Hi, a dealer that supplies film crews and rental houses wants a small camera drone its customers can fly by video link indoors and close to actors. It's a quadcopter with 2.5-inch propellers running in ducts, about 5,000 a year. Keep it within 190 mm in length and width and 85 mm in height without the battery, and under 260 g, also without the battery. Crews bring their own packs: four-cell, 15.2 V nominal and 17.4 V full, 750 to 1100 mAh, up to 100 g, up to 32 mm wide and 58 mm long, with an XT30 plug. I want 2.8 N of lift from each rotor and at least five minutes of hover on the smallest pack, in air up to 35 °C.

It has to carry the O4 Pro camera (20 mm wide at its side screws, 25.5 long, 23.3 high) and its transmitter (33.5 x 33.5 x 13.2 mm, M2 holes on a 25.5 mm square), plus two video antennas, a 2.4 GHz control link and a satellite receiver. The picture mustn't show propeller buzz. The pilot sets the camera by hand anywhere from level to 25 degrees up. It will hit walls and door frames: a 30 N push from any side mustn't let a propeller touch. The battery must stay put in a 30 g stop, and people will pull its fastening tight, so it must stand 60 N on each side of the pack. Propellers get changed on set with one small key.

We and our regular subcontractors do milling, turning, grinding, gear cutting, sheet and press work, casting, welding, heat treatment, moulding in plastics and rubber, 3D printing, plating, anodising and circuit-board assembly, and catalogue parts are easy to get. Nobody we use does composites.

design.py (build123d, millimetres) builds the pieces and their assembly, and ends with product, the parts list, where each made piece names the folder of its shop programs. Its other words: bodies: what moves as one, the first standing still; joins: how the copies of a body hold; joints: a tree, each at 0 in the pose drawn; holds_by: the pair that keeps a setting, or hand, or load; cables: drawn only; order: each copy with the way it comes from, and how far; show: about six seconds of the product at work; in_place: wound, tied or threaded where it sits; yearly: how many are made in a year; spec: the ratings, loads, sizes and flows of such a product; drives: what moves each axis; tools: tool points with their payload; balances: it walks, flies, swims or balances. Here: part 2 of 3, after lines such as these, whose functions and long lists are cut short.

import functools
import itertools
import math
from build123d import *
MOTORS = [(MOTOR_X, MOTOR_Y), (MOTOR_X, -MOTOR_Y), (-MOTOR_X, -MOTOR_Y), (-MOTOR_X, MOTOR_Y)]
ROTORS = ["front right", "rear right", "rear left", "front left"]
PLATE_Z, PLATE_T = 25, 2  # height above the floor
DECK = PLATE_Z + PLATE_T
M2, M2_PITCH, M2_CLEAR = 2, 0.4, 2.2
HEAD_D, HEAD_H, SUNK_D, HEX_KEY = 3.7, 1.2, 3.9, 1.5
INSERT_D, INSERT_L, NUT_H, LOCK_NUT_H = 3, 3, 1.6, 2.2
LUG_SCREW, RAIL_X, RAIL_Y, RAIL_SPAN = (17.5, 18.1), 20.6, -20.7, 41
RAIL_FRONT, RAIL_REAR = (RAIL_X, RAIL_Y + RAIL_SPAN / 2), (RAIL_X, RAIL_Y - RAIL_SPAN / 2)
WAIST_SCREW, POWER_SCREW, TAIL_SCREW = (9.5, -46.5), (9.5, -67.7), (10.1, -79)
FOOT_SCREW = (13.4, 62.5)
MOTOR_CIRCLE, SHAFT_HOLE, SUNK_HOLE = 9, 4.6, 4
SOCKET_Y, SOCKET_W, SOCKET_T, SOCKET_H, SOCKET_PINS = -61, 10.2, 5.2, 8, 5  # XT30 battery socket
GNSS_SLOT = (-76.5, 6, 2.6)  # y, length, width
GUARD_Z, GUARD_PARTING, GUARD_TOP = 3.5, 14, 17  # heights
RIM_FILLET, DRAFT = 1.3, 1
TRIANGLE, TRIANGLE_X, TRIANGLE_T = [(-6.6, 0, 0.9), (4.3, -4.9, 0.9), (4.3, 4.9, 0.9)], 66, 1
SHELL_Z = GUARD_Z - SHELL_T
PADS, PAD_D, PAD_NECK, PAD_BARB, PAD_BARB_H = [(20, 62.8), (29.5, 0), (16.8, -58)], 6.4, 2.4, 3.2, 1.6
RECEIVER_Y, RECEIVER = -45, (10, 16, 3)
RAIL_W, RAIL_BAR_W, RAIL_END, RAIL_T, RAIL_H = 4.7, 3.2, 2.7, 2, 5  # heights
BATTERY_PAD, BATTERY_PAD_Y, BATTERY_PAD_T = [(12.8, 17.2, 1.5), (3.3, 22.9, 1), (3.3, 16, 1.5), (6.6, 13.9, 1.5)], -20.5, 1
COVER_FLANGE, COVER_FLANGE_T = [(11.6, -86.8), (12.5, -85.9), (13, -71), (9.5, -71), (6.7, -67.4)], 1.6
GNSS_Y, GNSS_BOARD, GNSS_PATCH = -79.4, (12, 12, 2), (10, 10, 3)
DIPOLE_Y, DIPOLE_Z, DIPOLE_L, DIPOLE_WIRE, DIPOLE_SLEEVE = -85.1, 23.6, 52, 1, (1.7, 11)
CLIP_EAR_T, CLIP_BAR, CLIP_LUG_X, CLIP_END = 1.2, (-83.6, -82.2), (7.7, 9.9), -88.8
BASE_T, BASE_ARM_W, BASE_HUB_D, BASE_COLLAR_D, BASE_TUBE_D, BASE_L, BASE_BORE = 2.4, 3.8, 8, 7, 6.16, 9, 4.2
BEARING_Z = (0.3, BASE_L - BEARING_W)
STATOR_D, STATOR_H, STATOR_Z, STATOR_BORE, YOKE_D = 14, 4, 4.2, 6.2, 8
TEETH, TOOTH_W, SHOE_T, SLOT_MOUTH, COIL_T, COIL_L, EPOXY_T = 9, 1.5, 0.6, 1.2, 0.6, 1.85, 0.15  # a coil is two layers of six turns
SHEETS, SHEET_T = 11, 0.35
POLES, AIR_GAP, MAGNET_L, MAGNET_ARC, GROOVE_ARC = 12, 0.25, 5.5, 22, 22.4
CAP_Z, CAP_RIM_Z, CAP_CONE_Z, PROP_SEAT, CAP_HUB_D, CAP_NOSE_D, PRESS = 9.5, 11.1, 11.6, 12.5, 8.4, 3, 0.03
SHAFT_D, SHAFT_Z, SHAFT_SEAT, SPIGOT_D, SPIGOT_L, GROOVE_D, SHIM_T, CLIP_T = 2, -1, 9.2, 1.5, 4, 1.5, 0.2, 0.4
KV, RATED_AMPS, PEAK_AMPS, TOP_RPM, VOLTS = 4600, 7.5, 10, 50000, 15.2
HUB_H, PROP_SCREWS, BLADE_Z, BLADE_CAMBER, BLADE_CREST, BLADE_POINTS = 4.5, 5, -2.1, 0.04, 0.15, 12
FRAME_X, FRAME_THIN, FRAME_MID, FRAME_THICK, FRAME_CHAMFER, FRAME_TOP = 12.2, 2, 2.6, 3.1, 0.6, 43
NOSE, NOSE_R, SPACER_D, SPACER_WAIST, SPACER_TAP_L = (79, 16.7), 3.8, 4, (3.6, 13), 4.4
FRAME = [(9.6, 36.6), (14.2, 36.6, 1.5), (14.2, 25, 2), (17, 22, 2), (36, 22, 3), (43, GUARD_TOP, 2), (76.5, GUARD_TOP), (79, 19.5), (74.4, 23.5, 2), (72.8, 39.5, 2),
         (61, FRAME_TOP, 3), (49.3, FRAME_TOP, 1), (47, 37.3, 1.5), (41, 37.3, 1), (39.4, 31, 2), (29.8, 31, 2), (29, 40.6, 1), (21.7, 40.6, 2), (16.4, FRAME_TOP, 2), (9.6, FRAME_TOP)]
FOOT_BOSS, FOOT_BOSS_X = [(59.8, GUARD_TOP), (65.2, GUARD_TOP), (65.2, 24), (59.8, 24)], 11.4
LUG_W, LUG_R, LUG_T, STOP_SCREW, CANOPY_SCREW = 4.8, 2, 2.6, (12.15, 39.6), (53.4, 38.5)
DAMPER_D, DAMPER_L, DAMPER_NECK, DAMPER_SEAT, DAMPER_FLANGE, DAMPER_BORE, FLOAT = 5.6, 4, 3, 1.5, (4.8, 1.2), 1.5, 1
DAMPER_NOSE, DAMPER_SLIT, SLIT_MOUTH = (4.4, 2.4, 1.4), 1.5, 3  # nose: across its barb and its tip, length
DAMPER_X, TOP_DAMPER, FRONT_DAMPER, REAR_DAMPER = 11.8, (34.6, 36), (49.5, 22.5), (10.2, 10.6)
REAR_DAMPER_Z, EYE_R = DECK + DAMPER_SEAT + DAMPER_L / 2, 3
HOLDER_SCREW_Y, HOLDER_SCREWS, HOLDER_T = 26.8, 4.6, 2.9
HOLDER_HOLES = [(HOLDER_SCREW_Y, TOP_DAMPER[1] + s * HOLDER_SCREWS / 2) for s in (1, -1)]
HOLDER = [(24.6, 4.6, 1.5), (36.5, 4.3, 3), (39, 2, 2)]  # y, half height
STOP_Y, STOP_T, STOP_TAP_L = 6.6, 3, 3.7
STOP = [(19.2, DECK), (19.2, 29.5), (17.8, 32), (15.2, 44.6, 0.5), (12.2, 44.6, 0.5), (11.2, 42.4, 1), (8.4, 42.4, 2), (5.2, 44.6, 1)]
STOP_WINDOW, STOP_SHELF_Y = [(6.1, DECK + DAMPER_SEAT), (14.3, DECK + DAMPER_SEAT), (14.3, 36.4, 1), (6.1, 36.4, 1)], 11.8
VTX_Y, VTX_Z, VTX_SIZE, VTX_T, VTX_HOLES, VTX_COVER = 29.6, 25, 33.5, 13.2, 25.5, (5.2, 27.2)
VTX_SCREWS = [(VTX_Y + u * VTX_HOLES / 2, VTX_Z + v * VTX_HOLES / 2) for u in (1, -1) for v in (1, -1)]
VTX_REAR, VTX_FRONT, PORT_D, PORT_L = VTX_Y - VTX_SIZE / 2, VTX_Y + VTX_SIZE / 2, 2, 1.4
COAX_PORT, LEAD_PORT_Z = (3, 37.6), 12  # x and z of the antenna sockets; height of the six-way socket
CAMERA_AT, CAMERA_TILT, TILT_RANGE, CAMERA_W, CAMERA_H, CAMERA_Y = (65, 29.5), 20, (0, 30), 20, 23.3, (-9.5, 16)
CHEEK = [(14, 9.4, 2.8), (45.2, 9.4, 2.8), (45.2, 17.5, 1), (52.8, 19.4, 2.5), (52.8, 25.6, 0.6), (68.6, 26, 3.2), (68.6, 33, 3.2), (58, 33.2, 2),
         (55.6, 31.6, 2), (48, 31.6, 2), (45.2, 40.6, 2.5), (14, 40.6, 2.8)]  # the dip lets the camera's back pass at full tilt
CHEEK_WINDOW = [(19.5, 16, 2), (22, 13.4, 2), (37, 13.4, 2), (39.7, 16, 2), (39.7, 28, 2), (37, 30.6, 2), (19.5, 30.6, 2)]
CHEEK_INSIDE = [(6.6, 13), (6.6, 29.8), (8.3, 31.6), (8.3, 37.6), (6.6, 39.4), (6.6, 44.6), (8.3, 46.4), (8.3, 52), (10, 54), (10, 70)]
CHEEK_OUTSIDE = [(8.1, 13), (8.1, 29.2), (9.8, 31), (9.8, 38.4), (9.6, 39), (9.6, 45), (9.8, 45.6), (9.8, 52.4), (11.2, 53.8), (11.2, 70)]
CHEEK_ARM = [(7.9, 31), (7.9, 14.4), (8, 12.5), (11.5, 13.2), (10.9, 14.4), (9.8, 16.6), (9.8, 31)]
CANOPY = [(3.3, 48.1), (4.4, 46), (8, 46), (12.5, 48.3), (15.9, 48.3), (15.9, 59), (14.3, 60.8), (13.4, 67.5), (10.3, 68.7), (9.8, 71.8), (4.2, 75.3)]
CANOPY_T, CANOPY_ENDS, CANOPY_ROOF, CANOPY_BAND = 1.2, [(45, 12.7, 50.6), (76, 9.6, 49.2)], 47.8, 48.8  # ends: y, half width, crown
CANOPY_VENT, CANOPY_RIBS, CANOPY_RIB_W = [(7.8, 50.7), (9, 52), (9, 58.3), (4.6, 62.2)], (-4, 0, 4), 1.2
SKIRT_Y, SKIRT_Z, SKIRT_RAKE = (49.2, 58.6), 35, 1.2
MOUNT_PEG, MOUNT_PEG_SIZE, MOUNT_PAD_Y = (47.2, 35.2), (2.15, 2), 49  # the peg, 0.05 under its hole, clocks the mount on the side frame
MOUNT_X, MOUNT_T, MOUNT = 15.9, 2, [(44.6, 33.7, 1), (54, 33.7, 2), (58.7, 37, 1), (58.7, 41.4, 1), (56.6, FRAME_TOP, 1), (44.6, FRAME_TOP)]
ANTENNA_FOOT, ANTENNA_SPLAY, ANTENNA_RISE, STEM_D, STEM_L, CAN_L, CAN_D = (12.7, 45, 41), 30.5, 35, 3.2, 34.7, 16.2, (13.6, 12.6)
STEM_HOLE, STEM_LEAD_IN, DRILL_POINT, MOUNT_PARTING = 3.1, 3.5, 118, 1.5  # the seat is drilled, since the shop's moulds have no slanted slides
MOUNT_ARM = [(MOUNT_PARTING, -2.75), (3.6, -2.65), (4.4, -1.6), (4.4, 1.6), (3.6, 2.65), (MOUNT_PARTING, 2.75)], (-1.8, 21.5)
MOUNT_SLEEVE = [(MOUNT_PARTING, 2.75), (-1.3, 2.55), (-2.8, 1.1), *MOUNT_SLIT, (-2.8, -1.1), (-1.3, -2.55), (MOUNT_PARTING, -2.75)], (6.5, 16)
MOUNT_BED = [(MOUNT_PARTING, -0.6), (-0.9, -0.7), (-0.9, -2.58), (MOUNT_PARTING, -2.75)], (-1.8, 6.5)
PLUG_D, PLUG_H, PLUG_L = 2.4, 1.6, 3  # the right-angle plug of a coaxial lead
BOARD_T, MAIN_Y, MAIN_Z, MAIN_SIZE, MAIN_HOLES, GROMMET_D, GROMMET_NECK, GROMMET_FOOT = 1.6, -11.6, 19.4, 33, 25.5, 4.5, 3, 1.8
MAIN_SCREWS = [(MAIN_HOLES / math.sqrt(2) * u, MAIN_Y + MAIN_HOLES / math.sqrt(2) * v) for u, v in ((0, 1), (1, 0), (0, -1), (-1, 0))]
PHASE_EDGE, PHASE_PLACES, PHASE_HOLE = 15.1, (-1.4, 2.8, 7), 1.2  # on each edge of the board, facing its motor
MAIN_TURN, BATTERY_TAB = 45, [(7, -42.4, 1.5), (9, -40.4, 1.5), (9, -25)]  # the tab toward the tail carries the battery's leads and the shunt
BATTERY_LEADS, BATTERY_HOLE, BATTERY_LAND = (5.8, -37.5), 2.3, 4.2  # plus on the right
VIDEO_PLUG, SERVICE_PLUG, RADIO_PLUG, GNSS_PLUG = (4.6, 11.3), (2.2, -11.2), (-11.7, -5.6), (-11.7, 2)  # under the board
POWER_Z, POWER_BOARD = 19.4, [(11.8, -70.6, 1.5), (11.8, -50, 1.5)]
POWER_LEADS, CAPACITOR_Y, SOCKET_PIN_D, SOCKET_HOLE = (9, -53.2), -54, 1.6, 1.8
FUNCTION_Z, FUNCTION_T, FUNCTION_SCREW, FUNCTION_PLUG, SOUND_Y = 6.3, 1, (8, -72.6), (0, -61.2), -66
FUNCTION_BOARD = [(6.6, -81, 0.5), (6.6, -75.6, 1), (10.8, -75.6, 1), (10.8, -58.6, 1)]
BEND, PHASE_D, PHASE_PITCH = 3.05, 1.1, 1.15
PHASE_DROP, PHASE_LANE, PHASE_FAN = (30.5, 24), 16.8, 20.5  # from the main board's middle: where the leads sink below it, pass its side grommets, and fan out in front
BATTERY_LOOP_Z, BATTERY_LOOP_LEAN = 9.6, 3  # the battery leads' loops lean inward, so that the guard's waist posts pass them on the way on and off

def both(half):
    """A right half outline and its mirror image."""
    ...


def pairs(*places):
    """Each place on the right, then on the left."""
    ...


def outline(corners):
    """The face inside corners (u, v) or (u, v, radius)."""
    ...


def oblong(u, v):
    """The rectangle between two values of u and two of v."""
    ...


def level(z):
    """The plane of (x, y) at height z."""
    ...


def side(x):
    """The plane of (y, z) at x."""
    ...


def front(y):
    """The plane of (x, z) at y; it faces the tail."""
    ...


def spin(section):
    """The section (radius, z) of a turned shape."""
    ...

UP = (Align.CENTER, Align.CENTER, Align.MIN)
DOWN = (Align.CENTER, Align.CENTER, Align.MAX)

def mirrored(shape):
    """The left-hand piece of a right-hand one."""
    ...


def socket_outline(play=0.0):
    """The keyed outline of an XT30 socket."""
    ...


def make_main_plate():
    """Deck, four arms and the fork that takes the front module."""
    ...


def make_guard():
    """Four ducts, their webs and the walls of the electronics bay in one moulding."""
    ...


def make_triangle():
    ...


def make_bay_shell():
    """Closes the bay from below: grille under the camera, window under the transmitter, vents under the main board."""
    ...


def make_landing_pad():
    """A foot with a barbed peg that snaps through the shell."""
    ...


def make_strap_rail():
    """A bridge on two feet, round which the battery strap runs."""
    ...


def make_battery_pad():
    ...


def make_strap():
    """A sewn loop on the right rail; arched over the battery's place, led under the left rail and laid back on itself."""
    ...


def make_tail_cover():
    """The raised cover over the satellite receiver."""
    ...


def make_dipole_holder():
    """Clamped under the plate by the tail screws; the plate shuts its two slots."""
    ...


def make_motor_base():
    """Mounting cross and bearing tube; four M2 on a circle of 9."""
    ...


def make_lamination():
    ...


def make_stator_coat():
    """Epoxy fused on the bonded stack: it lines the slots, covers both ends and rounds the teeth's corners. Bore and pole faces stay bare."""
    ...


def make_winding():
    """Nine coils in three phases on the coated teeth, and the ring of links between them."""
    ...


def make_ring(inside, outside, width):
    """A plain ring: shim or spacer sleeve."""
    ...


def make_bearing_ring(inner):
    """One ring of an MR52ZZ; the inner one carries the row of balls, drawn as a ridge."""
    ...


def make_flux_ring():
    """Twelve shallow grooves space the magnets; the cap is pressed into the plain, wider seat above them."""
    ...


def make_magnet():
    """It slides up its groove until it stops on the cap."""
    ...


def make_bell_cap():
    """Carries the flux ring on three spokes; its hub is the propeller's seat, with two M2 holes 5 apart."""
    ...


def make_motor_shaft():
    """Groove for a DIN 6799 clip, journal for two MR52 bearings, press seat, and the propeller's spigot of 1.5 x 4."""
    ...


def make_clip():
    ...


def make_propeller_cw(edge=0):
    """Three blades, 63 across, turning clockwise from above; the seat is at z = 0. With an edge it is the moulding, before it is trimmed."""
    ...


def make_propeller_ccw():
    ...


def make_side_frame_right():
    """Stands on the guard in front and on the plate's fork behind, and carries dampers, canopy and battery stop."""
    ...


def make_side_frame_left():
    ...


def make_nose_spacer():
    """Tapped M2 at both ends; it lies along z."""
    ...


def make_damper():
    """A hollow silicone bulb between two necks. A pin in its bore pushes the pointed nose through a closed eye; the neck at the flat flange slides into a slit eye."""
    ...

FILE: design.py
def damper_slit(length):
    """The slit from the middle of an eye toward +x, flared where it leaves the piece at this length."""
    half = [(0, DAMPER_SLIT / 2), (length - 0.8, DAMPER_SLIT / 2), (length + 0.2, SLIT_MOUTH / 2)]
    return outline(half + [(u, -v) for u, v in reversed(half)])


def make_damper_holder():
    """Screwed outside the side frame; the same piece serves both sides. Its origin is on the frame's face, on the damper's axis."""
    y, inner = TOP_DAMPER[0], DAMPER_X + DAMPER_L / 2 - FRAME_X - FRAME_THIN
    with BuildPart() as holder:
        extrude(side(0) * outline([(u - y, h, r) for u, h, r in HOLDER] + [(u - y, -h, r) for u, h, r in reversed(HOLDER)]), amount=HOLDER_T, taper=2)
        with BuildSketch(side(0)):
            Circle(DAMPER_D / 2 + 0.6)
        extrude(amount=inner)
        with BuildSketch(side(inner + DAMPER_SEAT)):
            Circle(DAMPER_FLANGE[0] / 2 + 0.3)
        extrude(amount=HOLDER_T, mode=Mode.SUBTRACT)
        fillet(holder.edges().filter_by_position(Axis.X, inner + DAMPER_SEAT - 0.01, inner + DAMPER_SEAT + 0.01), 0.3)
        with BuildSketch(side(inner)):
            Circle(DAMPER_NECK / 2)
            with Locations(*[(HOLDER_SCREW_Y - y, s * HOLDER_SCREWS / 2) for s in (1, -1)]):
                Circle(M2_CLEAR / 2)
        extrude(amount=HOLDER_T - inner, mode=Mode.SUBTRACT)
    return holder.part


def make_battery_stop():
    """Joins the side frames behind, stops the battery, and carries the two upright dampers in its shelf's slit eyes."""
    face, r = STOP_Y + STOP_T, EYE_R - 0.05
    with BuildPart() as stop:
        with BuildSketch(front(face)):
            add(outline(both(STOP)))
            for s in (1, -1):
                add(outline([(s * c[0], *c[1:]) for c in STOP_WINDOW]), mode=Mode.SUBTRACT)
        extrude(amount=STOP_T)
        with BuildSketch(level(DECK)):
            add(oblong((-REAR_DAMPER[0], REAR_DAMPER[0]), (face - 1, STOP_SHELF_Y)))
            for x, y in pairs(REAR_DAMPER):
                add(outline([(x - r, face - 1), (x + r, face - 1), (x + r, y + r, r - 0.05), (x - r, y + r, r - 0.05)]))
                add(Pos(x, y) * Rot(Z=90) * damper_slit(r), mode=Mode.SUBTRACT)
        extrude(amount=DAMPER_SEAT)
        for s in (1, -1):
            loft([level(DECK) * outline([(s * 15.2, face), (s * 18.4, face), (s * 15.6, face + 3), (s * 15.2, face + 3)]),
                  level(DECK + 9) * outline([(s * 15.2, face), (s * 16.4, face), (s * 16, face + 0.4), (s * 15.2, face + 0.4)])], ruled=True)
        with Locations(*[(*p, DECK) for p in pairs(REAR_DAMPER)]):
            Cylinder(DAMPER_NECK / 2, DAMPER_SEAT, align=UP, mode=Mode.SUBTRACT)
        with Locations(*[front(STOP_Y).location * Pos(*p) for p in pairs(STOP_SCREW)]):
            CounterSinkHole(M2_CLEAR / 2, SUNK_HOLE / 2, STOP_T, 90)
    return stop.part


@functools.cache
def make_cheek_right():
    """One side of the floating cradle: four holes for the transmitter, the camera's pivot, and three damper eyes."""
    arm_z = REAR_DAMPER_Z + DAMPER_L / 2
    with BuildPart() as cheek:
        with BuildSketch(side(5)):
            add(outline(CHEEK))
            add(outline(CHEEK_WINDOW), mode=Mode.SUBTRACT)
        extrude(amount=8)
        extrude(outline(CHEEK_INSIDE + CHEEK_OUTSIDE[::-1]), amount=50, mode=Mode.INTERSECT)
        with BuildSketch(level(arm_z)):
            add(outline(CHEEK_ARM))
            with Locations(REAR_DAMPER):
                Circle(EYE_R)
                Circle(DAMPER_NECK / 2, mode=Mode.SUBTRACT)
        extrude(amount=DAMPER_SEAT)
        with BuildSketch(side(5)):
            with Locations(TOP_DAMPER, FRONT_DAMPER):
                Circle(DAMPER_NECK / 2)
            with Locations(CAMERA_AT, *VTX_SCREWS):
                Circle(M2_CLEAR / 2)
            add(Pos(*TOP_DAMPER) * Rot(Z=90) * damper_slit(CHEEK[-1][1] - TOP_DAMPER[1]))
            add(Pos(*FRONT_DAMPER) * damper_slit(CHEEK[3][0] - FRONT_DAMPER[0]))
        extrude(amount=8, mode=Mode.SUBTRACT)
        with BuildSketch(side(CHEEK_OUTSIDE[0][0])):
            with Locations(*[p for p in VTX_SCREWS if p[0] > VTX_Y]):
                Circle(HEAD_D / 2 + 0.15)
        extrude(amount=3, mode=Mode.SUBTRACT)
    return cheek.part


def make_cheek_left():
    return mirrored(make_cheek_right())


def canopy_room():
    """The room under the canopy's faceted hood."""
    drop = CANOPY_T * (math.sqrt(2) - 1)
    return [front(y) * outline(both([(x - drop, FRAME_TOP), (x - drop - CANOPY_ROOF + FRAME_TOP, CANOPY_ROOF)])) for y, x, _ in CANOPY_ENDS]


def make_canopy():
    """A faceted hood over the camera, with a barred vent; its shoulders lie on the side frames."""
    shoulder, inner = FRAME_TOP + CANOPY_T, FRAME_X + FRAME_MID
    with BuildPart() as canopy:
        loft([front(y) * outline(both([(18, FRAME_TOP), (18, shoulder), (x, shoulder), (x - crown + shoulder, crown)])) for y, x, crown in CANOPY_ENDS], ruled=True)
        extrude(level(CANOPY_BAND) * oblong((-12, 12), (40, 58.3)), amount=5, mode=Mode.SUBTRACT)
        extrude(level(FRAME_TOP) * outline(both(CANOPY)), amount=10, taper=DRAFT, mode=Mode.INTERSECT)
        extrude(level(45) * outline(both(CANOPY_VENT)), amount=6, taper=-6, mode=Mode.SUBTRACT)
        for x in CANOPY_RIBS:
            extrude(side(x) * outline([(49.4, CANOPY_ROOF), (63, CANOPY_ROOF), (63, 49.5), (50.8, 49.7), (49.4, CANOPY_BAND)]), amount=CANOPY_RIB_W / 2, both=True)
        for s in (1, -1):
            extrude(level(45.6) * oblong((s * 9.05, s * 10.15), (52, 58.4)), amount=2.6, taper=2)
            loft([level(FRAME_TOP) * oblong((s * inner, s * MOUNT_X), SKIRT_Y), level(SKIRT_Z) * oblong((s * (inner + 0.08), s * (MOUNT_X - 0.08)), (SKIRT_Y[0] + SKIRT_RAKE, SKIRT_Y[1] - 2))], ruled=True)
        loft(canopy_room(), ruled=True, mode=Mode.SUBTRACT)
        with BuildSketch(side(0)):
            with Locations(CANOPY_SCREW):
                Circle(M2_CLEAR / 2)
        extrude(amount=20, both=True, mode=Mode.SUBTRACT)
    return canopy.part


def antenna_plane():
    """z runs up the right antenna's stem, x outward."""
    splay, rise = math.radians(ANTENNA_SPLAY), math.radians(ANTENNA_RISE)
    way = Vector(math.sin(splay) * math.cos(rise), -math.cos(splay) * math.cos(rise), math.sin(rise))
    return Plane(ANTENNA_FOOT, x_dir=Vector(1, 0, 0) - way * way.X, z_dir=way)


def along_stem(section, reach):
    """A section (outward, upward), carried along the right antenna's stem; its ends stay parallel to x, the mould's pull."""
    way = antenna_plane().z_dir
    return Solid.extrude(Plane(Vector(ANTENNA_FOOT) + way * reach[0], x_dir=(1, 0, 0), z_dir=(0, way.Y, way.Z)) * outline(section), way * (reach[1] - reach[0]))


def stem_seat():
    """The stem's seat, from the cone that stops its foot; it widens to a lead-in at the sleeve's mouth."""
    r, wide, mouth, slope = STEM_HOLE / 2, STEM_LEAD_IN / 2, MOUNT_SLEEVE[1][1] - 1, math.tan(math.radians(DRILL_POINT / 2))
    with BuildPart() as seat:
        revolve(spin([(0, -r / slope), (r, 0), (r, mouth - (wide - r) / slope), (wide, mouth), (wide, STEM_L), (0, STEM_L)]), Axis.Z)
    return antenna_plane() * seat.part


@functools.cache
def make_antenna_mount_right():
    """A plate, pegged to the side frame under the canopy's screw, and an arm with a slit sleeve into which the stem is pressed down to a cone."""
    seat, (peg_d, peg_l) = FRAME_X + FRAME_MID, MOUNT_PEG_SIZE
    with BuildPart() as mount:
        extrude(side(MOUNT_X) * outline(MOUNT), amount=MOUNT_T, taper=2)
        extrude(side(MOUNT_X) * outline([MOUNT[0], (MOUNT_PAD_Y, MOUNT[0][1]), (MOUNT_PAD_Y, MOUNT[-1][1]), MOUNT[-1]]), amount=seat - MOUNT_X)
        for section, reach in (MOUNT_ARM, MOUNT_SLEEVE, MOUNT_BED):
            add(along_stem(section, reach))
        add(stem_seat(), mode=Mode.SUBTRACT)
        revolve(side(seat).location * Pos(*MOUNT_PEG) * spin([(0, 0), (peg_d / 2, 0), (peg_d / 2, 0.3 - peg_l), (peg_d / 2 - 0.3, -peg_l), (0, -peg_l)]), Axis((0, *MOUNT_PEG), (1, 0, 0)))
        with BuildSketch(side(MOUNT_X)):
            with Locations(CANOPY_SCREW):
                Circle(M2_CLEAR / 2)
        extrude(amount=MOUNT_T, mode=Mode.SUBTRACT)
    return mount.part


def make_antenna_mount_left():
    return mirrored(make_antenna_mount_right())


# ================================================================ boards
def to_board(place):
    """A place (x, y) of the airframe in the main board's own, turned coordinates."""
    x, y, _ = Vector(place[0], place[1] - MAIN_Y).rotate(Axis.Z, -MAIN_TURN)
    return round(x, 3), round(y, 3)


def make_main_board():
    """Flight controller and four speed controllers; 25.5 x 25.5 pattern."""
    with BuildPart() as board:
        with BuildSketch() as plan:
            RectangleRounded(MAIN_SIZE, MAIN_SIZE, (MAIN_SIZE - MAIN_HOLES) / 2)
            add(outline([(*to_board(c), *c[2:]) for c in both(BATTERY_TAB)]))
            fillet([v for v in plan.vertices() if abs(min(v.X, v.Y) + MAIN_SIZE / 2) < 0.01 and abs(max(v.X, v.Y)) < MAIN_HOLES / 2 - 1], 1)
            with GridLocations(MAIN_HOLES, MAIN_HOLES, 2, 2):
                Circle(GROMMET_NECK / 2, mode=Mode.SUBTRACT)
            with PolarLocations(0, 4), Locations(*[(PHASE_EDGE, v) for v in PHASE_PLACES]):
                Circle(PHASE_HOLE / 2, mode=Mode.SUBTRACT)
            with Locations(*map(to_board, pairs(BATTERY_LEADS))):
                Circle(BATTERY_HOLE / 2, mode=Mode.SUBTRACT)
        extrude(amount=BOARD_T)
    return board.part


def make_power_board():
    """Carries the battery socket, the fuse, the bulk capacitor and the surge diode."""
    with BuildPart() as board:
        with BuildSketch():
            add(outline(both(POWER_BOARD)))
            with Locations(*pairs(POWER_SCREW)):
                Circle(M2_CLEAR / 2, mode=Mode.SUBTRACT)
            with Locations(*pairs((SOCKET_PINS / 2, SOCKET_Y))):
                Circle(SOCKET_HOLE / 2, mode=Mode.SUBTRACT)
            with Locations(*pairs(POWER_LEADS)):
                Circle(BATTERY_HOLE / 2, mode=Mode.SUBTRACT)
        extrude(amount=BOARD_T)
    return board.part


def make_function_board():
    """USB-C port with its TVS array, buzzer, boot button and the supply for an LED strip."""
    with BuildPart() as board:
        with BuildSketch():
            add(outline(both(FUNCTION_BOARD)))
            with Locations(*pairs(FUNCTION_SCREW)):
                Circle(M2_CLEAR / 2, mode=Mode.SUBTRACT)
        extrude(amount=FUNCTION_T)
    return board.part


# ================================================================ bought units
def make_camera():
    """Its origin is on the tilt axis, and it looks along +y; 20 between cheeks."""
    w, h, (back, face) = CAMERA_W / 2, CAMERA_H / 2, CAMERA_Y
    hood = both([(4.5, -10), (6, -8.7), (w, -6, 1.5), (w, 6, 1.5), (6, 8.7), (4.5, 10)])
    with BuildPart() as camera:
        extrude(side(0) * outline([(back + 1.5, -h, 3), (5, -h, 1), (5, h, 1), (back + 1.5, h, 3)]), amount=w, both=True)
        extrude(front(0) * outline(both([(w, -h, 3), (w, h, 3)])), amount=12, both=True, mode=Mode.INTERSECT)
        extrude(front(back + 1.5) * outline(both([(6, -7, 1), (6, 3, 1)])), amount=1.5, taper=10)
        with Locations(*[(x, back + 2, h - 1.4) for x in (-6, -3.6, -1.2, 1.2, 3.6, 6)]):
            Box(1, 3, 3, mode=Mode.SUBTRACT)
        with BuildSketch(front(5)):
            Circle(8.2)
        extrude(amount=-6)
        loft([front(10) * outline([(c[0] * 0.8, c[1] * 0.8, *c[2:]) for c in hood]), front(13.4) * outline(hood), front(face) * outline(hood)], ruled=True)
        with Locations(front(face)):
            Cone(7, 7.6, 0.6, align=(Align.CENTER, Align.CENTER, Align.MAX), rotation=(180, 0, 0), mode=Mode.SUBTRACT)
        for s in (1, -1):
            with Locations(side(s * (w - 1.7))):
                Cylinder(M2 / 2, 3.4, mode=Mode.SUBTRACT)
    return camera.part


def make_lens():
    """The front glass, in the camera's coordinates."""
    with BuildPart() as lens:
        with BuildSketch():
            with BuildLine():
                Polyline((0, CAMERA_Y[1] + 0.5), (0, CAMERA_Y[1] - 0.6), (6.3, CAMERA_Y[1] - 0.6), (6.3, CAMERA_Y[1] - 0.3))
                TangentArc((0, CAMERA_Y[1] + 0.5), (6.3, CAMERA_Y[1] - 0.3), tangent=(1, 0))
            make_face()
        revolve(axis=Axis.Y)
    return lens.part


def make_transmitter():
    """Stands on edge, fins to the left, card slot and bind button up; 25.5 x 25.5 pattern on both faces."""
    half, t = VTX_SIZE / 2, VTX_T / 2
    with BuildPart() as unit:
        with BuildSketch(side(1.5 - t)):
            RectangleRounded(VTX_SIZE, VTX_SIZE, 3)
        extrude(amount=VTX_T - 1.5)
        chamfer(unit.faces().sort_by(Axis.X)[-1].edges(), 1.3)
        with BuildSketch(side(-t)), GridLocations(VTX_HOLES + 2, VTX_HOLES + 2, 2, 2):
            Rectangle(9, 9)
        extrude(amount=3.3, mode=Mode.SUBTRACT)
        with BuildSketch(side(-t)):
            with GridLocations(VTX_HOLES, VTX_HOLES, 2, 2):
                Circle(2)
            with GridLocations(2.3, 1, 8, 1):
                Rectangle(0.7, VTX_SIZE - 2)
            with GridLocations(VTX_SIZE - 1.6, VTX_SIZE - 7, 2, 2):
                Rectangle(1.6, 1)
        extrude(amount=3.3)
        with BuildSketch(level(half)):
            with Locations(*[(0.8, y) for y in (-12, -10.4, -8.8, -7.2, -5.6, -4, -2.4, -0.8, 0.8, 10.8, 12.4)]):
                SlotOverall(3.8, 0.8)
            with Locations((-3.2, 0)):
                Rectangle(0.9, 11.4)
            with Locations((1.7, 7.5)):
                RectangleRounded(1.2, 2, 0.4)
            with Locations((1.7, 4.2)):
                Circle(0.4)
        extrude(amount=-0.25, taper=50, mode=Mode.SUBTRACT)
        with BuildSketch(level(half)), Locations((0.8, 0)):  # the seam round the ports' cover
            RectangleRounded(*VTX_COVER, 0.6)
            RectangleRounded(VTX_COVER[0] - 0.4, VTX_COVER[1] - 0.4, 0.4, mode=Mode.SUBTRACT)
        extrude(amount=-0.2, mode=Mode.SUBTRACT)
        for x in (-t, t - 3):
            with BuildSketch(side(x)), GridLocations(VTX_HOLES, VTX_HOLES, 2, 2):
                Circle(M2 / 2)
            extrude(amount=3, mode=Mode.SUBTRACT)
    return unit.part


def make_lead_socket():
    """The transmitter's keyed six-way socket, open toward -y."""
    with BuildPart() as socket:
        extrude(front(0) * oblong((-4.4, 4.4), (-1.6, 1.6)), amount=PORT_L)
        extrude(front(-0.3) * outline(both([(3, -1.1), (3, -0.4), (3.8, -0.4), (3.8, 1.1)])), amount=PORT_L, mode=Mode.SUBTRACT)
    return socket.part


def make_video_antenna():
    """A stem and a fluted can, along z."""
    r0, r1, end = CAN_D[0] / 2, CAN_D[1] / 2, STEM_L + CAN_L
    with BuildPart() as antenna:
        revolve(spin([(0, 0), (STEM_D / 2, 0), (STEM_D / 2, STEM_L), (r0 - 0.5, STEM_L, 1), (r0, STEM_L + 3), (r0 - 0.25, STEM_L + 3.15), (r0, STEM_L + 3.3), (r1, end, 0.7), (0, end)]), Axis.Z)
        with PolarLocations(r0, 4, start_angle=45), Locations((0, 0, STEM_L + 5.5)):
            Box(1, 2, CAN_L, align=UP, rotation=(0, -2, 0), mode=Mode.SUBTRACT)
    return antenna.part

def make_antenna_plug():
    """Its origin is on the end of the socket, which it covers along -y; the lead leaves downward."""
    with BuildPart() as plug:
        with BuildSketch(front(PLUG_H - 1)):
            Circle(PLUG_D / 2)
        extrude(amount=PLUG_H)
        extrude(oblong((-0.7, 0.7), (-0.6, PLUG_H - 1)), amount=-PLUG_L)
        with BuildSketch(front(0)):
            Circle(PORT_D / 2)
        extrude(amount=PORT_L, mode=Mode.SUBTRACT)
    return plug.part


def make_dipole():
    """The control receiver's T antenna, along x."""
    d, length = DIPOLE_SLEEVE
    with BuildPart() as dipole:
        half = [(1.2, 2.5), (DIPOLE_WIRE / 2, 3), (DIPOLE_WIRE / 2, DIPOLE_L / 2 - length), (d / 2, DIPOLE_L / 2 - length, 0.3), (d / 2, DIPOLE_L / 2, 0.7), (0, DIPOLE_L / 2)]
        revolve(outline([(c[1], c[0], *c[2:]) for c in half] + [(-c[1], c[0], *c[2:]) for c in reversed(half)]), Axis.X)
    return dipole.part


def make_gnss():
    with BuildPart() as unit:
        Box(*GNSS_BOARD, align=UP)
        with Locations((0, 0, GNSS_BOARD[2])):
            Box(*GNSS_PATCH, align=UP)
    return unit.part


def make_receiver():
    with BuildPart() as unit:
        Box(*RECEIVER[:2], 1.2, align=UP)
        Box(7, 9, RECEIVER[2], align=UP)
    return unit.part


def make_socket_body():
    """XT30UPB-M: the keyed shroud."""
    with BuildPart() as body:
        extrude(socket_outline(), amount=SOCKET_H)
        extrude(level(2) * socket_outline(-0.55), amount=SOCKET_H, mode=Mode.SUBTRACT)
        with Locations(*pairs((SOCKET_PINS / 2, 0))):
            Cylinder(SOCKET_PIN_D / 2, 2, align=UP, mode=Mode.SUBTRACT)
    return body.part


def make_socket_pin():
    with BuildPart() as pin:
        revolve(spin([(0, -2.6), (SOCKET_PIN_D / 2, -2.6), (SOCKET_PIN_D / 2, 2), (1, 2), (1, SOCKET_H - 1, 0.7), (0, SOCKET_H - 1)]), Axis.Z)
    return pin.part


def make_grommet():
    """Its origin is on the board's underside."""
    r, neck, top = GROMMET_D / 2, GROMMET_NECK / 2, PLATE_Z - NUT_H - MAIN_Z
    with BuildPart() as grommet:
        revolve(spin([(1.05, -GROMMET_FOOT), (r, -GROMMET_FOOT, 0.5), (r, 0), (neck, 0), (neck, BOARD_T), (r, BOARD_T), (r, top, 0.5), (1.05, top)]), Axis.Z)
    return grommet.part


def make_screw(length, head):
    """M2 with a hexagon socket; head is "button", "cap" or "sunk"."""
    r = M2 / 2
    shapes = {"button": [(r, 0), (HEAD_D / 2, 0), (HEAD_D / 2, HEAD_H, 0.85), (0, HEAD_H)], "cap": [(r, 0), (1.9, 0), (1.9, 2, 0.2), (0, 2)], "sunk": [(r, r - SUNK_HOLE / 2), (SUNK_D / 2, -0.05), (SUNK_D / 2, 0), (0, 0)]}
    with BuildPart() as screw:
        revolve(spin([(0, -length), (r - 0.2, -length), (r, 0.2 - length)] + shapes[head]), Axis.Z)
        if head == "cap":
            with PolarLocations(1.9, 24):
                Box(0.15, 0.15, 1.7, align=UP, rotation=(0, 0, 45), mode=Mode.SUBTRACT)
        with BuildSketch(level(shapes[head][-1][1])):
            RegularPolygon(HEX_KEY / 2, 6, major_radius=False, rotation=30)
        extrude(amount=-0.7, mode=Mode.SUBTRACT)
        with Locations((0, 0, shapes[head][-1][1] - 0.7)):
            Cone(0, HEX_KEY / 2 - 0.02, 0.45, align=DOWN, mode=Mode.SUBTRACT)
    return screw.part


def make_nut():
    with BuildPart() as nut:
        with BuildSketch():
            RegularPolygon(2, 6, major_radius=False)
            Circle(M2 / 2, mode=Mode.SUBTRACT)
        extrude(amount=NUT_H)
    return nut.part


def make_lock_nut():
    """A nut with a nylon insert in its collar."""
    with BuildPart() as nut:
        add(make_nut())
        revolve(spin([(M2 / 2, NUT_H), (1.9, NUT_H), (1.6, LOCK_NUT_H), (M2 / 2, LOCK_NUT_H)]), Axis.Z)
    return nut.part


def make_insert():
    with BuildPart() as insert:
        Cylinder(INSERT_D / 2, INSERT_L, align=DOWN)
        Cylinder(M2 / 2, INSERT_L, align=DOWN, mode=Mode.SUBTRACT)
    return insert.part


# ================================================================ assembly
def outward(x, y, z):
    """A place on either side whose z points away from the middle plane."""
    return Pos(x, y, z) * Rot(Y=math.copysign(90, x))


def from_below(x, y, z):
    return Pos(x, y, z) * Rot(X=180)


MOTOR_PLACES = [from_below(*m, PLATE_Z) for m in MOTORS]
STATOR_PLACES = [place * Rot(Z=90 * k) for k, place in enumerate(MOTOR_PLACES)]  # the leads leave along each arm
PROP_Z = PLATE_Z - PROP_SEAT
CAMERA_PLACE = Pos(0, *CAMERA_AT) * Rot(X=CAMERA_TILT)
MAIN_PLACE = Pos(0, MAIN_Y, MAIN_Z) * Rot(Z=MAIN_TURN)
SHEET_PITCH = (STATOR_H - SHEET_T) / (SHEETS - 1)
ANTENNA_PLACES = [Pos(s * ANTENNA_FOOT[0], *ANTENNA_FOOT[1:]) * Rot(Z=s * ANTENNA_SPLAY) * Rot(X=90 - ANTENNA_RISE) for s in (1, -1)]

if __name__ == "__main__":
    base, sheet, winding, shaft, cap, ring, magnet, clip = (make_motor_base(), make_lamination(), make_winding(), make_motor_shaft(), make_bell_cap(), make_flux_ring(), make_magnet(), make_clip())
    coat, outer, inner, shim = make_stator_coat(), make_bearing_ring(False), make_bearing_ring(True), make_ring(SHAFT_D, 3, SHIM_T)
    button = {length: make_screw(length, "button") for length in (4, 5, 6, 7, 10, 20)}
    sunk = {length: make_screw(length, "sunk") for length in (6, 12)}
    cap_screw, tapping = make_screw(10, "cap"), make_screw(5, "button")
    nut, lock_nut, insert, grommet, spacer = make_nut(), make_lock_nut(), make_insert(), make_grommet(), make_ring(M2_CLEAR, 4, PLATE_Z - POWER_Z - BOARD_T)
    triangle, pad, rail, battery_pad = make_triangle(), make_landing_pad(), make_strap_rail(), make_battery_pad()
    damper, holder, antenna, pin = make_damper(), make_damper_holder(), make_video_antenna(), make_socket_pin()
    coax_socket, coax_plug = make_ring(0.5, PORT_D, PORT_L), make_antenna_plug()
    cw, ccw = make_propeller_cw(), make_propeller_ccw()
    assembly = Compound(children=[
        Location() * make_main_plate(),  # Main plate-1
        Location() * make_guard(),  # Guard-1
        Location() * make_bay_shell(),  # Bay shell-1
        *[Rot(Z=turn) * Pos(TRIANGLE_X, 0, GUARD_TOP - TRIANGLE_T) * triangle for turn in (0, 180)],  # Triangle
        *[Pos(*p) * pad for p in pairs(*PADS)],  # Landing pad
        *[Pos(s * RAIL_X, RAIL_Y, DECK) * Rot(Z=90 - 90 * s) * rail for s in (1, -1)],  # Strap rail
        *[Pos(0, BATTERY_PAD_Y, DECK) * Rot(Z=turn) * battery_pad for turn in (0, 180)],  # Battery pad
        Location() * make_strap(),  # Battery strap-1
        Location() * make_tail_cover(),  # Tail cover-1
        Location() * make_dipole_holder(),  # Dipole holder-1
        Pos(0, DIPOLE_Y, DIPOLE_Z) * make_dipole(),  # T antenna-1
        *[place * base for place in STATOR_PLACES],  # Motor base
        *[place * Pos(Z=STATOR_Z + k * SHEET_PITCH) * sheet for place in STATOR_PLACES for k in range(SHEETS)],  # Lamination
        *[place * coat for place in STATOR_PLACES],  # Stator coat
        *[place * winding for place in STATOR_PLACES],  # Stator winding
        *[place * Pos(Z=z) * outer for place in MOTOR_PLACES for z in BEARING_Z],  # Bearing outer ring
        *[place * Pos(Z=z) * inner for place in MOTOR_PLACES for z in BEARING_Z],  # Bearing inner ring
        *[place * shaft for place in MOTOR_PLACES],  # Motor shaft
        *[place * cap for place in MOTOR_PLACES],  # Bell cap
        *[place * ring for place in MOTOR_PLACES],  # Flux ring
        *[place * Rot(Z=k * 360 / POLES) * magnet for place in MOTOR_PLACES for k in range(POLES)],  # Rotor magnet
        *[place * Pos(Z=BEARING_Z[0] - SHIM_T) * shim for place in MOTOR_PLACES],  # Shim
        *[place * Pos(Z=BEARING_Z[0] - SHIM_T - CLIP_T) * clip for place in MOTOR_PLACES],  # E-clip
        *[Pos(*m, PROP_Z) * ccw for m in MOTORS[0::2]],  # Propeller CCW
        *[Pos(*m, PROP_Z) * cw for m in MOTORS[1::2]],  # Propeller CW
        Location() * make_side_frame_right(),  # Side frame right-1
        Location() * make_side_frame_left(),  # Side frame left-1
        Pos(0, *NOSE) * Rot(Y=90) * make_nose_spacer(),  # Nose spacer-1
        Location() * make_battery_stop(),  # Battery stop-1
        *[Pos(s * (FRAME_X + FRAME_THIN), *TOP_DAMPER) * Rot(Y=90 - 90 * s) * holder for s in (1, -1)],  # Damper holder
        *[outward(*p) * damper for p in pairs((DAMPER_X, *TOP_DAMPER), (DAMPER_X, *FRONT_DAMPER))],  # Damper
        *[Pos(*p, REAR_DAMPER_Z) * damper for p in pairs(REAR_DAMPER)],  # Damper
        Location() * make_cheek_right(),  # Cradle cheek right-1
        Location() * make_cheek_left(),  # Cradle cheek left-1
        Location() * make_canopy(),  # Canopy-1
        Location() * make_antenna_mount_right(),  # Antenna mount right-1
        Location() * make_antenna_mount_left(),  # Antenna mount left-1
        *[place * antenna for place in ANTENNA_PLACES],  # Video antenna
        Pos(0, VTX_Y, VTX_Z) * make_transmitter(),  # Video transmitter-1
        *[Pos(x, VTX_FRONT, z) * Rot(X=-90) * coax_socket for x, z in pairs(COAX_PORT)],  # Antenna socket
        *[Pos(x, VTX_FRONT + PORT_L, z) * coax_plug for x, z in pairs(COAX_PORT)],  # Antenna plug
        Pos(0, VTX_REAR, LEAD_PORT_Z) * make_lead_socket(),  # Lead socket-1
        CAMERA_PLACE * make_camera(),  # Camera-1
        CAMERA_PLACE * make_lens(),  # Camera lens-1
        MAIN_PLACE * make_main_board(),  # Main board-1
        Pos(Z=POWER_Z) * make_power_board(),  # Power board-1
        Pos(Z=FUNCTION_Z) * make_function_board(),  # Function board-1
        Pos(0, SOCKET_Y, POWER_Z + BOARD_T) * make_socket_body(),  # Battery socket-1
        *[Pos(*p, POWER_Z + BOARD_T) * pin for p in pairs((SOCKET_PINS / 2, SOCKET_Y))],  # Socket pin
        Pos(0, GNSS_Y, DECK) * make_gnss(),  # Satellite receiver-1
        Pos(0, RECEIVER_Y, GUARD_Z) * make_receiver(),  # Control receiver-1
        *[Pos(*p, MAIN_Z) * grommet for p in MAIN_SCREWS],  # Grommet
        *[Pos(*p, POWER_Z + BOARD_T) * spacer for p in pairs(POWER_SCREW)],  # Board spacer
        *[from_below(*p, MAIN_Z - GROMMET_FOOT) * lock_nut for p in MAIN_SCREWS],  # Lock nut
        *[Pos(*p, PLATE_Z - NUT_H) * nut for p in MAIN_SCREWS],  # Nut
        *[Pos(*p, POWER_Z - NUT_H) * nut for p in pairs(POWER_SCREW)],  # Nut
        *[Pos(*p, PLATE_Z) * insert for p in pairs(LUG_SCREW, RAIL_FRONT, WAIST_SCREW)],  # Insert
        *[Pos(*p, PLATE_Z - CLIP_EAR_T) * insert for p in pairs(TAIL_SCREW)],  # Insert
        *[from_below(*p, GUARD_Z) * insert for p in pairs(RAIL_FRONT, TAIL_SCREW)],  # Insert
        *[Pos(*m, DECK) * Rot(Z=90 * k) * Pos(X=MOTOR_CIRCLE / 2) * button[4] for m in MOTORS for k in range(4)],  # Screw M2x4
        *[outward(s * CHEEK_OUTSIDE[0][0], *p) * button[4] for s in (1, -1) for p in VTX_SCREWS],  # Screw M2x4
        *[outward(*p) * button[4] for p in pairs((CHEEK_OUTSIDE[-1][0], *CAMERA_AT))],  # Screw M2x4
        *[from_below(*p, SHELL_Z) * button[4] for p in pairs(RAIL_FRONT, TAIL_SCREW)],  # Screw M2x4
        *[outward(s * (FRAME_X + FRAME_THIN + HOLDER_T), *p) * button[5] for s in (1, -1) for p in HOLDER_HOLES],  # Screw M2x5
        *[outward(*p) * button[6] for p in pairs((FRAME_X + FRAME_MID, *NOSE), (MOUNT_X + MOUNT_T, *CANOPY_SCREW))],  # Screw M2x6
        *[Pos(*p, DECK + RAIL_T) * button[5] for p in pairs(RAIL_REAR)],  # Screw M2x5
        *[from_below(x + s * PROP_SCREWS / 2, y, PROP_Z - HUB_H) * button[7] for x, y in MOTORS for s in (1, -1)],  # Screw M2x7
        *[Pos(*p) * button[7] for p in pairs((*RAIL_FRONT, DECK + RAIL_T), (*TAIL_SCREW, DECK + COVER_FLANGE_T))],  # Screw M2x7
        *[Pos(*p, DECK) * button[10] for p in pairs(POWER_SCREW)],  # Screw M2x10
        *[from_below(*p, SHELL_Z) * button[20] for p in pairs(FOOT_SCREW)],  # Screw M2x20
        *[Pos(*p, DECK + LUG_T) * cap_screw for p in pairs(LUG_SCREW)],  # Cap screw M2x10
        *[Pos(*p, DECK) * sunk[6] for p in pairs(WAIST_SCREW)],  # Countersunk screw M2x6
        *[Pos(x, STOP_Y, z) * Rot(X=90) * sunk[6] for x, z in pairs(STOP_SCREW)],  # Countersunk screw M2x6
        *[Pos(*p, DECK) * sunk[12] for p in MAIN_SCREWS],  # Countersunk screw M2x12
        *[Pos(*p, FUNCTION_Z + FUNCTION_T) * tapping for p in pairs(FUNCTION_SCREW)],  # Tapping screw
    ])


# ================================================================ product
def copies(name, first, last=None):
    return [f"{name}-{k}" for k in range(first, (last or first) + 1)]


def share(name, each, motor):
    """The copies of a piece that belong to one motor."""
    return copies(name, each * motor + 1, each * (motor + 1))


def thread(start, end, male=False, pitch=M2_PITCH):
    return {"male": male, "d": M2, "pitch": pitch, "from": list(start), "to": list(end)}


def made(name, material, finish, threads=()):
    return {name: {"folder": name.lower().replace(" ", "_"), "material": material, "finish": finish, **({"threads": list(threads)} if threads else {})}}


def bought(name, what, material, finish, grams=None, **more):
    return {name: {"bought": what, "material": material, "finish": finish, **({"grams": grams} if grams else {}), **more}}


def screws(name, what, lengths, start=0):
    return {f"{name} M2x{n}": {"bought": f"{what} socket screw with nylon thread-locking patch M2x{n}", "material": "bolt steel 23MnB4", "finish": "nickel", "threads": [thread((0, 0, -start), (0, 0, -n), True)]} for n in lengths}


def frame_threads(s):
    x = FRAME_X
    return [thread((s * (x + FRAME_MID), *CANOPY_SCREW), (s * x, *CANOPY_SCREW)), *[thread((s * (x + FRAME_THIN), *p), (s * x, *p)) for p in HOLDER_HOLES],
            thread((s * FOOT_SCREW[0], FOOT_SCREW[1], GUARD_TOP), (s * FOOT_SCREW[0], FOOT_SCREW[1], FOOT_BOSS[2][1])),
            thread((s * STOP_SCREW[0], FRAME[0][0], STOP_SCREW[1]), (s * STOP_SCREW[0], FRAME[0][0] + STOP_TAP_L, STOP_SCREW[1]))]


def put(names, way, travel=20, **more):
    return {"put": [names] if isinstance(names, str) else list(names), "from": list(way), "travel": travel, **more}


TOP, BOTTOM, RIGHT, LEFT, AHEAD, BEHIND = (0, 0, 1), (0, 0, -1), (1, 0, 0), (-1, 0, 0), (0, 1, 0), (0, -1, 0)
PROPELLERS = ["Propeller CCW-1", "Propeller CW-1", "Propeller CCW-2", "Propeller CW-2"]
GREY, BLACK, ANODISED, SMOKED = "#3a3a3c plastic", "#232325 plastic", "#4a4b4e anodised", "#303032 clear plastic"
TRANSMITTER = "O4 Pro video transmitter 7.4 to 26.4 V 10 W"
TORQUE_PER_AMP = 60 / (math.tau * KV)


def motor_steps(k):
    """Builds one motor aside. The rotor is spun and balanced with dabs of epoxy; the sheets are stacked on a mandrel with the base's flat, bonded, coated and wound."""
    n, (outers, inners), (first, *others) = k + 1, (share(f"Bearing {ring} ring", 2, k) for ring in ("outer", "inner")), share("Lamination", SHEETS, k)
    return [{"group": f"rotor {n}", "steps": [{"put": [f"Bell cap-{n}"]}, put(f"Motor shaft-{n}", TOP), put(f"Flux ring-{n}", TOP), put(share("Rotor magnet", POLES, k), TOP)]},
            {"group": f"stator {n}", "steps": [{"put": [first]}, *[put(sheet, BOTTOM, 8) for sheet in others], {"put": [f"Stator coat-{n}"], "in_place": "poured"}, {"put": [f"Stator winding-{n}"], "in_place": "wound"}]},
            {"group": f"motor {n}", "steps": [{"put": [f"Motor base-{n}"]}, put([outers[0], inners[0]], TOP, 8), put([outers[1], inners[1]], BOTTOM, 8), put(f"@stator {n}", BOTTOM, 8),
                                              put(f"@rotor {n}", BOTTOM), put(f"Shim-{n}", TOP, 5), put(f"E-clip-{n}", LEFT, 12)]},
            put(f"@motor {n}", BOTTOM), put(share("Screw M2x4", 4, k), TOP, 8)]


def module_side(n, name, way):
    """One side of the front module. Frame and holder take their dampers aside, and slide them into the cheek's slits."""
    return [{"group": f"{name} frame", "steps": [{"put": [f"Side frame {name}-1"]}, put(f"Damper-{n + 2}", [-v for v in way], 10)]},
            {"put": [f"@{name} frame"], "path": [[0, 7, 0], [20 * v for v in way]]},
            {"group": f"{name} holder", "steps": [{"put": [f"Damper holder-{n}"]}, put(f"Damper-{n}", [-v for v in way], 10)]}, put(f"@{name} holder", TOP), put(share("Screw M2x5", 2, n - 1), way, 8),
            {"group": f"{name} antenna", "steps": [{"put": [f"Antenna mount {name}-1"]}, put(f"Video antenna-{n}", tuple(Plane(ANTENNA_PLACES[n - 1]).z_dir), 30)]}, put(f"@{name} antenna", way, 10)]


# The antennas are plugged in while the nose is still open, before camera and canopy.
MODULE_STEPS = [
    {"put": ["Video transmitter-1", "Lead socket-1", *copies("Antenna socket", 1, 2)]},
    put("Cradle cheek right-1", RIGHT), put(copies("Screw M2x4", 17, 20), RIGHT, 8), put("Cradle cheek left-1", LEFT), put(copies("Screw M2x4", 21, 24), LEFT, 8), put(copies("Damper", 5, 6), BOTTOM, 10),
    *module_side(1, "right", RIGHT), *module_side(2, "left", LEFT), put("Battery stop-1", BEHIND), put(copies("Countersunk screw M2x6", 3, 4), BEHIND, 8),
    put(copies("Antenna plug", 1, 2), AHEAD, 30), put(["Camera-1", "Camera lens-1"], AHEAD, 30), put("Screw M2x4-25", RIGHT, 8), put("Screw M2x4-26", LEFT, 8),
    put("Nose spacer-1", AHEAD), put("Screw M2x6-1", RIGHT, 8), put("Screw M2x6-2", LEFT, 8), put("Canopy-1", TOP), put("Screw M2x6-3", RIGHT, 8), put("Screw M2x6-4", LEFT, 8)]


def lead(d, corners, finish="black rubber", end_on="frame"):
    """A cable along straight runs between corners, bent there to a little over three diameters."""
    points = [Vector(c) for c in corners]
    ways = [(b - a).normalized() for a, b in zip(points, points[1:])]
    stops = [(points[0], ways[0])]
    for corner, before, after in zip(points[1:], ways, ways[1:]):
        reach = BEND * d * math.tan(math.radians(before.get_angle(after)) / 2)
        stops += [(corner - before * reach, before), (corner + after * reach, after)]
    stops.append((points[-1], ways[-1]))
    bodies = ["frame"] * (len(stops) - 1) + [end_on]
    return {"d": d, "finish": finish, "through": [[body, *([round(v, 3) for v in vector] for vector in stop)] for body, stop in zip(bodies, stops)]}


def on_board(place, z, turn=0):
    """A place on the main board, at the height z."""
    x, y, _ = (MAIN_PLACE * Rot(Z=turn) * Pos(*place)).position
    return x, y, z


def plugged(place, z):
    """The last run of a lead that comes at the height z, and rises into the main board."""
    return [on_board(place, z), on_board(place, MAIN_Z)]


def phase_leads(k):
    """From the coils, between the arms of the motor's base, under the arm and through the guard's gap, to the pads on the board's open underside."""
    high, low, coil = PLATE_Z - PHASE_D / 2 - 0.1, MAIN_Z - PHASE_D / 2, PLATE_Z - STATOR_Z + COIL_T
    u, v, _ = Vector(to_board(MOTORS[k])).rotate(Axis.Z, 90 * k)  # u toward this motor's edge of the board, v along it
    way, leads = math.copysign(1, v), []
    for lane, pad in zip((-1, 0, 1), PHASE_PLACES):
        run, out = v + lane * PHASE_PITCH, PHASE_LANE + (1 - way * lane) * PHASE_PITCH
        turn = [(PHASE_FAN, run)] if MOTORS[k][1] > 0 else [(out, run), (out, pad + way * (out - PHASE_EDGE))]
        corners = [(u - 5.2, run, coil), (u - 8, run, high), (PHASE_DROP[0], run, high), (PHASE_DROP[1], run, low), *[(*p, low) for p in turn], (PHASE_EDGE, pad, low)]
        leads.append(lead(PHASE_D, [on_board(c[:2], c[2], -90 * k) for c in corners]))
    return leads


def battery_lead(s, finish):
    """From the power board to the main board's tab, in a loop that lets the main board float."""
    bottom = [(x - BATTERY_LOOP_LEAN, y, BATTERY_LOOP_Z) for x, y in (POWER_LEADS, BATTERY_LEADS)]
    return lead(2.6, [(s * x, y, z) for x, y, z in [(*POWER_LEADS, POWER_Z + BOARD_T), *bottom, (*BATTERY_LEADS, MAIN_Z)]], finish)


def antenna_lead(s):
    """It crosses to the far socket in a slack loop, which lets the cradle float."""
    foot, (x, z), y, low = Vector(ANTENNA_FOOT), COAX_PORT, VTX_FRONT + PORT_L, 26.6 + 0.7 * s
    corners = [foot, foot - antenna_plane().z_dir * 6.6, (5.6, 50.4, 35.6), (5.6, 50.4, low), (-x, y, low), (-x, y, z - PLUG_L)]
    return lead(1, [(s * u, v, w) for u, v, w in corners])


# Rails
#   VBAT   15.2 V (17.4 full), 6.3 A in hover, held to the socket's 30 A but for bursts of 2 s, which the drivers cut at 40 A: four-cell pack (the pilot's),
#          XT30 socket, 40 A fuse and surge diode on the power board, two 16 AWG leads, shunt on the main board's tab; the processor measures volts,
#          amps and mAh, and sounds the buzzer when the pack runs low
#   +5V    2 A, step-down on the main board; through a diode, or from USB, it gives +4V5 for the two receivers, 0.2 A
#   +3V3   0.5 A, regulator on the main board, from +4V5: processor, six-axis sensor and flash
#   ESC    3.3 V, 0.5 A, regulator on the main board, from +5V and so from the battery alone: the four speed controllers and the shunt's amplifier
#   LED    5 V, 0.5 A, step-down on the function board: buzzer and the socket of an LED strip
# Loads and inputs
#   motors 1 to 4        speed controllers 1 to 4 of the main board, 35 A for a peak of 10; three 24 AWG PTFE leads each; position from three comparators
#                        between back-EMF and star point; a bridge stops when its crossings fail, as with a jammed propeller
#   transmitter          VBAT, 0.7 A, and serial data, by a six-wire lead; it feeds the camera by a flat coaxial bundle, and two antennas
#   satellite receiver   +4V5 and serial data, by a four-wire lead
#   control receiver     +4V5 and serial data, by a four-wire lead; coaxial lead to the T antenna
#   function board       VBAT, USB, buzzer and boot button, by an eight-wire lead
#   stop                 no button: disarming or a lost link stops all four bridges, and the battery's plug isolates
# Motor and battery leads are soldered, and the main board's plugs put in, from below before the guard goes on.
# The three leads to the bay shell lie in service loops: the shell is plugged in, or laid aside, 60 from its seat.
CAMERA_PORT = [(CAMERA_PLACE * Pos(0, CAMERA_Y[0] - out, -2)).position for out in (7, 0)]
CABLES = [
    *[cable for k in range(4) for cable in phase_leads(k)],
    battery_lead(1, "red rubber"), battery_lead(-1, "black rubber"),
    lead(1.6, [(0, VTX_REAR - 0.3, LEAD_PORT_Z), (0, 9.5, LEAD_PORT_Z), (6.5, -2, 8), (6.5, -14, 8), (-4.7, -14, 8), *plugged(VIDEO_PLUG, 8)]),  # a slack loop, so that the module lifts out
    lead(0.8, [(0, VTX_FRONT, 11), (0, 55, 11), *CAMERA_PORT], end_on="camera"),
    antenna_lead(1), antenna_lead(-1),
    lead(1.4, [(-1.5, GNSS_SLOT[0], DECK), (-1.5, GNSS_SLOT[0], 13.6), (-5.2, -57, 16.6), (-5.2, -52.4, 17), (-1, -45, 15), (-1.2, -33, 13.6), *plugged(GNSS_PLUG, 13.6)]),
    lead(1.4, [(-3, RECEIVER_Y + RECEIVER[1] / 2, 4.4), (-3, -31, 4.4), (-9, -20, 4.4), (-9, 6, 4.4), (-17, 6, 4.4), (-17, -3, 4.4), (-15.6, -11, 7), *plugged(RADIO_PLUG, 7)]),
    lead(0.8, [(0.3, DIPOLE_Y + 1, DIPOLE_Z), (0.3, -73.5, DIPOLE_Z), (0.3, -73.5, 11.8), (3, -65, 11.8), (6.8, -57, 11.8), (6.8, -57, 4), (6.8, -14, 4), (1.6, -14, 4), (1.6, RECEIVER_Y + RECEIVER[1] / 2, 4)]),
    lead(1.7, [(2.6, FUNCTION_PLUG[1], FUNCTION_Z + FUNCTION_T), (2.6, FUNCTION_PLUG[1], 15), (6, -53.8, 17.6), (1.2, -45, 15), (1.2, -35, 13.6), (5, -18, 11), (5, 5, 11), (15.6, 5, 11), (15.6, -9, 11), *plugged(SERVICE_PLUG, 11)]),
]

product = {
    "name": "Cinebot25 V2 ducted camera quadcopter",
    "yearly": 5000,
    "pieces": {
        **made("Main plate", "aluminium 7075-T6", "#505053 anodised", [thread((*p, DECK), (*p, PLATE_Z)) for p in pairs(RAIL_REAR)]),
        **made("Guard", "PA6-GF30", GREY), **made("Bay shell", "PA6", GREY), **made("Triangle", "acrylic", "#ff9632 plastic"), **made("Landing pad", "TPU", BLACK),
        **made("Strap rail", "aluminium 6061-T6", ANODISED), **made("Battery pad", "rubber EPDM", "#565659 plastic"), **made("Tail cover", "PA6", BLACK), **made("Dipole holder", "TPU", GREY),
        **made("Motor base", "aluminium 7075-T6", ANODISED, [thread((*p, 0), (*p, BASE_T)) for p in pairs((MOTOR_CIRCLE / 2, 0)) + [(0, MOTOR_CIRCLE / 2), (0, -MOTOR_CIRCLE / 2)]]),
        **made("Lamination", "electrical steel M270-35A", "steel"), **made("Motor shaft", "stainless steel 420", "stainless steel"),
        **made("Bell cap", "aluminium 7075-T6", ANODISED, [thread((*p, PROP_SEAT), (*p, CAP_Z)) for p in pairs((PROP_SCREWS / 2, 0))]),
        **made("Flux ring", "free-cutting steel 11SMnPb30", "nickel"), **made("Propeller CCW", "PC", SMOKED), **made("Propeller CW", "PC", SMOKED),
        **made("Side frame right", "aluminium 7075-T6", ANODISED, frame_threads(1)), **made("Side frame left", "aluminium 7075-T6", ANODISED, frame_threads(-1)),
        **made("Nose spacer", "aluminium 6061-T6", "#232325 anodised", [thread((0, 0, s * FRAME_X), (0, 0, s * (FRAME_X - SPACER_TAP_L))) for s in (1, -1)]),
        **made("Battery stop", "PA6", GREY), **made("Damper holder", "PA6", GREY), **made("Damper", "silicone", BLACK),
        **made("Cradle cheek right", "PA6-GF30", GREY), **made("Cradle cheek left", "PA6-GF30", GREY),
        **made("Canopy", "PA6", GREY), **made("Antenna mount right", "PA6", GREY), **made("Antenna mount left", "PA6", GREY),
        **made("Main board", "FR4", BLACK), **made("Power board", "FR4", BLACK), **made("Function board", "FR4", BLACK),
        **bought("Stator winding", "enamelled copper wire 0.28, three-phase motor winding 4600 rpm/V 10 A", "copper", "copper", 1.2),
        **bought("Stator coat", "insulating epoxy resin, class F, fused on from powder 0.15 thick", "resin", "#5f9a6a plastic", 0.1),
        **bought("Rotor magnet", "arc magnet N52SH 5.5 x 2.9 x 0.8", "NdFeB", "nickel", 0.1),
        **bought("Bearing outer ring", "ball bearing MR52ZZ 2 x 5 x 2.5", "bearing steel 100Cr6", "stainless steel", 0.12),
        **bought("Bearing inner ring", "ball bearing MR52ZZ 2 x 5 x 2.5", "bearing steel 100Cr6", "stainless steel", 0.07),
        **bought("Shim", "shim washer 2 x 3 x 0.2", "stainless steel 304", "stainless steel"), "E-clip": {"bought": "DIN6799 1.5", "finish": "stainless steel"},
        **bought("Battery strap", "hook-and-loop battery strap 15 x 150", "fabric", "#2c2c2e fabric", 2, flexible=True),
        **bought("Camera", "O4 Pro camera, 1/1.3 inch sensor, 4K 120", "aluminium", GREY, 15.6, threads=[thread((s * CAMERA_W / 2, 0, 0), (s * (CAMERA_W / 2 - 3.4), 0, 0)) for s in (1, -1)]),
        **bought("Camera lens", "O4 Pro camera, 1/1.3 inch sensor, 4K 120", "glass", "#101014 plastic", 0.4),
        **bought("Antenna socket", TRANSMITTER, "brass C360", "gold"), **bought("Lead socket", TRANSMITTER, "PA6", BLACK),
        **bought("Video transmitter", TRANSMITTER, "aluminium", GREY, 16,
                 threads=[thread((s * VTX_T / 2, y - VTX_Y, z - VTX_Z), (s * (VTX_T / 2 - 3), y - VTX_Y, z - VTX_Z)) for s in (1, -1) for y, z in VTX_SCREWS]),
        **bought("Video antenna", "5.8 GHz video antenna with coaxial lead", "ABS", GREY, 2.1), **bought("T antenna", "2.4 GHz T antenna with coaxial lead", "PVC", BLACK, 0.7),
        **bought("Antenna plug", "right-angle micro-coaxial plug", "brass C260", "gold"),

        **bought("Satellite receiver", "M10 satellite receiver with ceramic patch 5 V 0.2 W", "FR4", "#c9b79a plastic", 2.6),
        **bought("Control receiver", "2.4 GHz control receiver 5 V 0.5 W", "FR4", "#1d3a6b plastic", 0.7),
        **bought("Battery socket", "XT30UPB-M connector 30 A", "PA6", GREY, 0.3), **bought("Socket pin", "XT30UPB-M connector 30 A", "brass C360", "gold", 0.25),
        **bought("Grommet", "M2 damping grommet for flight controllers", "silicone", BLACK), **bought("Board spacer", "spacer sleeve 2.2 x 4 x 4", "aluminium 6061-T6", "aluminium"),
        "Nut": {"bought": "ISO4032 M2"}, "Lock nut": {"bought": "ISO10511 M2"}, "Insert": {"bought": "INSERT M2x3"},
        "Cap screw M2x10": {"bought": "ISO4762 M2x10", "finish": "nickel"},  # with a locking patch like the other screws
        **screws("Screw", "button head", (4, 5, 6, 7, 10, 20)), **screws("Countersunk screw", "countersunk", (6, 12), 1),
        **bought("Tapping screw", "thread-forming screw for plastics 2 x 5", "bolt steel 23MnB4", "nickel", threads=[thread((0, 0, 0), (0, 0, -5), True, -0.6)]),
    },
    "bodies": {
        "frame": ["Main plate-1"],
        **{f"{name} rotor": [f"{piece}-{k + 1}" for piece in ("Motor shaft", "Bell cap", "Flux ring", "Shim", "E-clip")] + [PROPELLERS[k]]
           + share("Rotor magnet", POLES, k) + share("Bearing inner ring", 2, k) + share("Screw M2x7", 2, k) for k, name in enumerate(ROTORS)},
        "camera": ["Camera-1", "Camera lens-1", "Screw M2x4-25", "Screw M2x4-26"],
    },
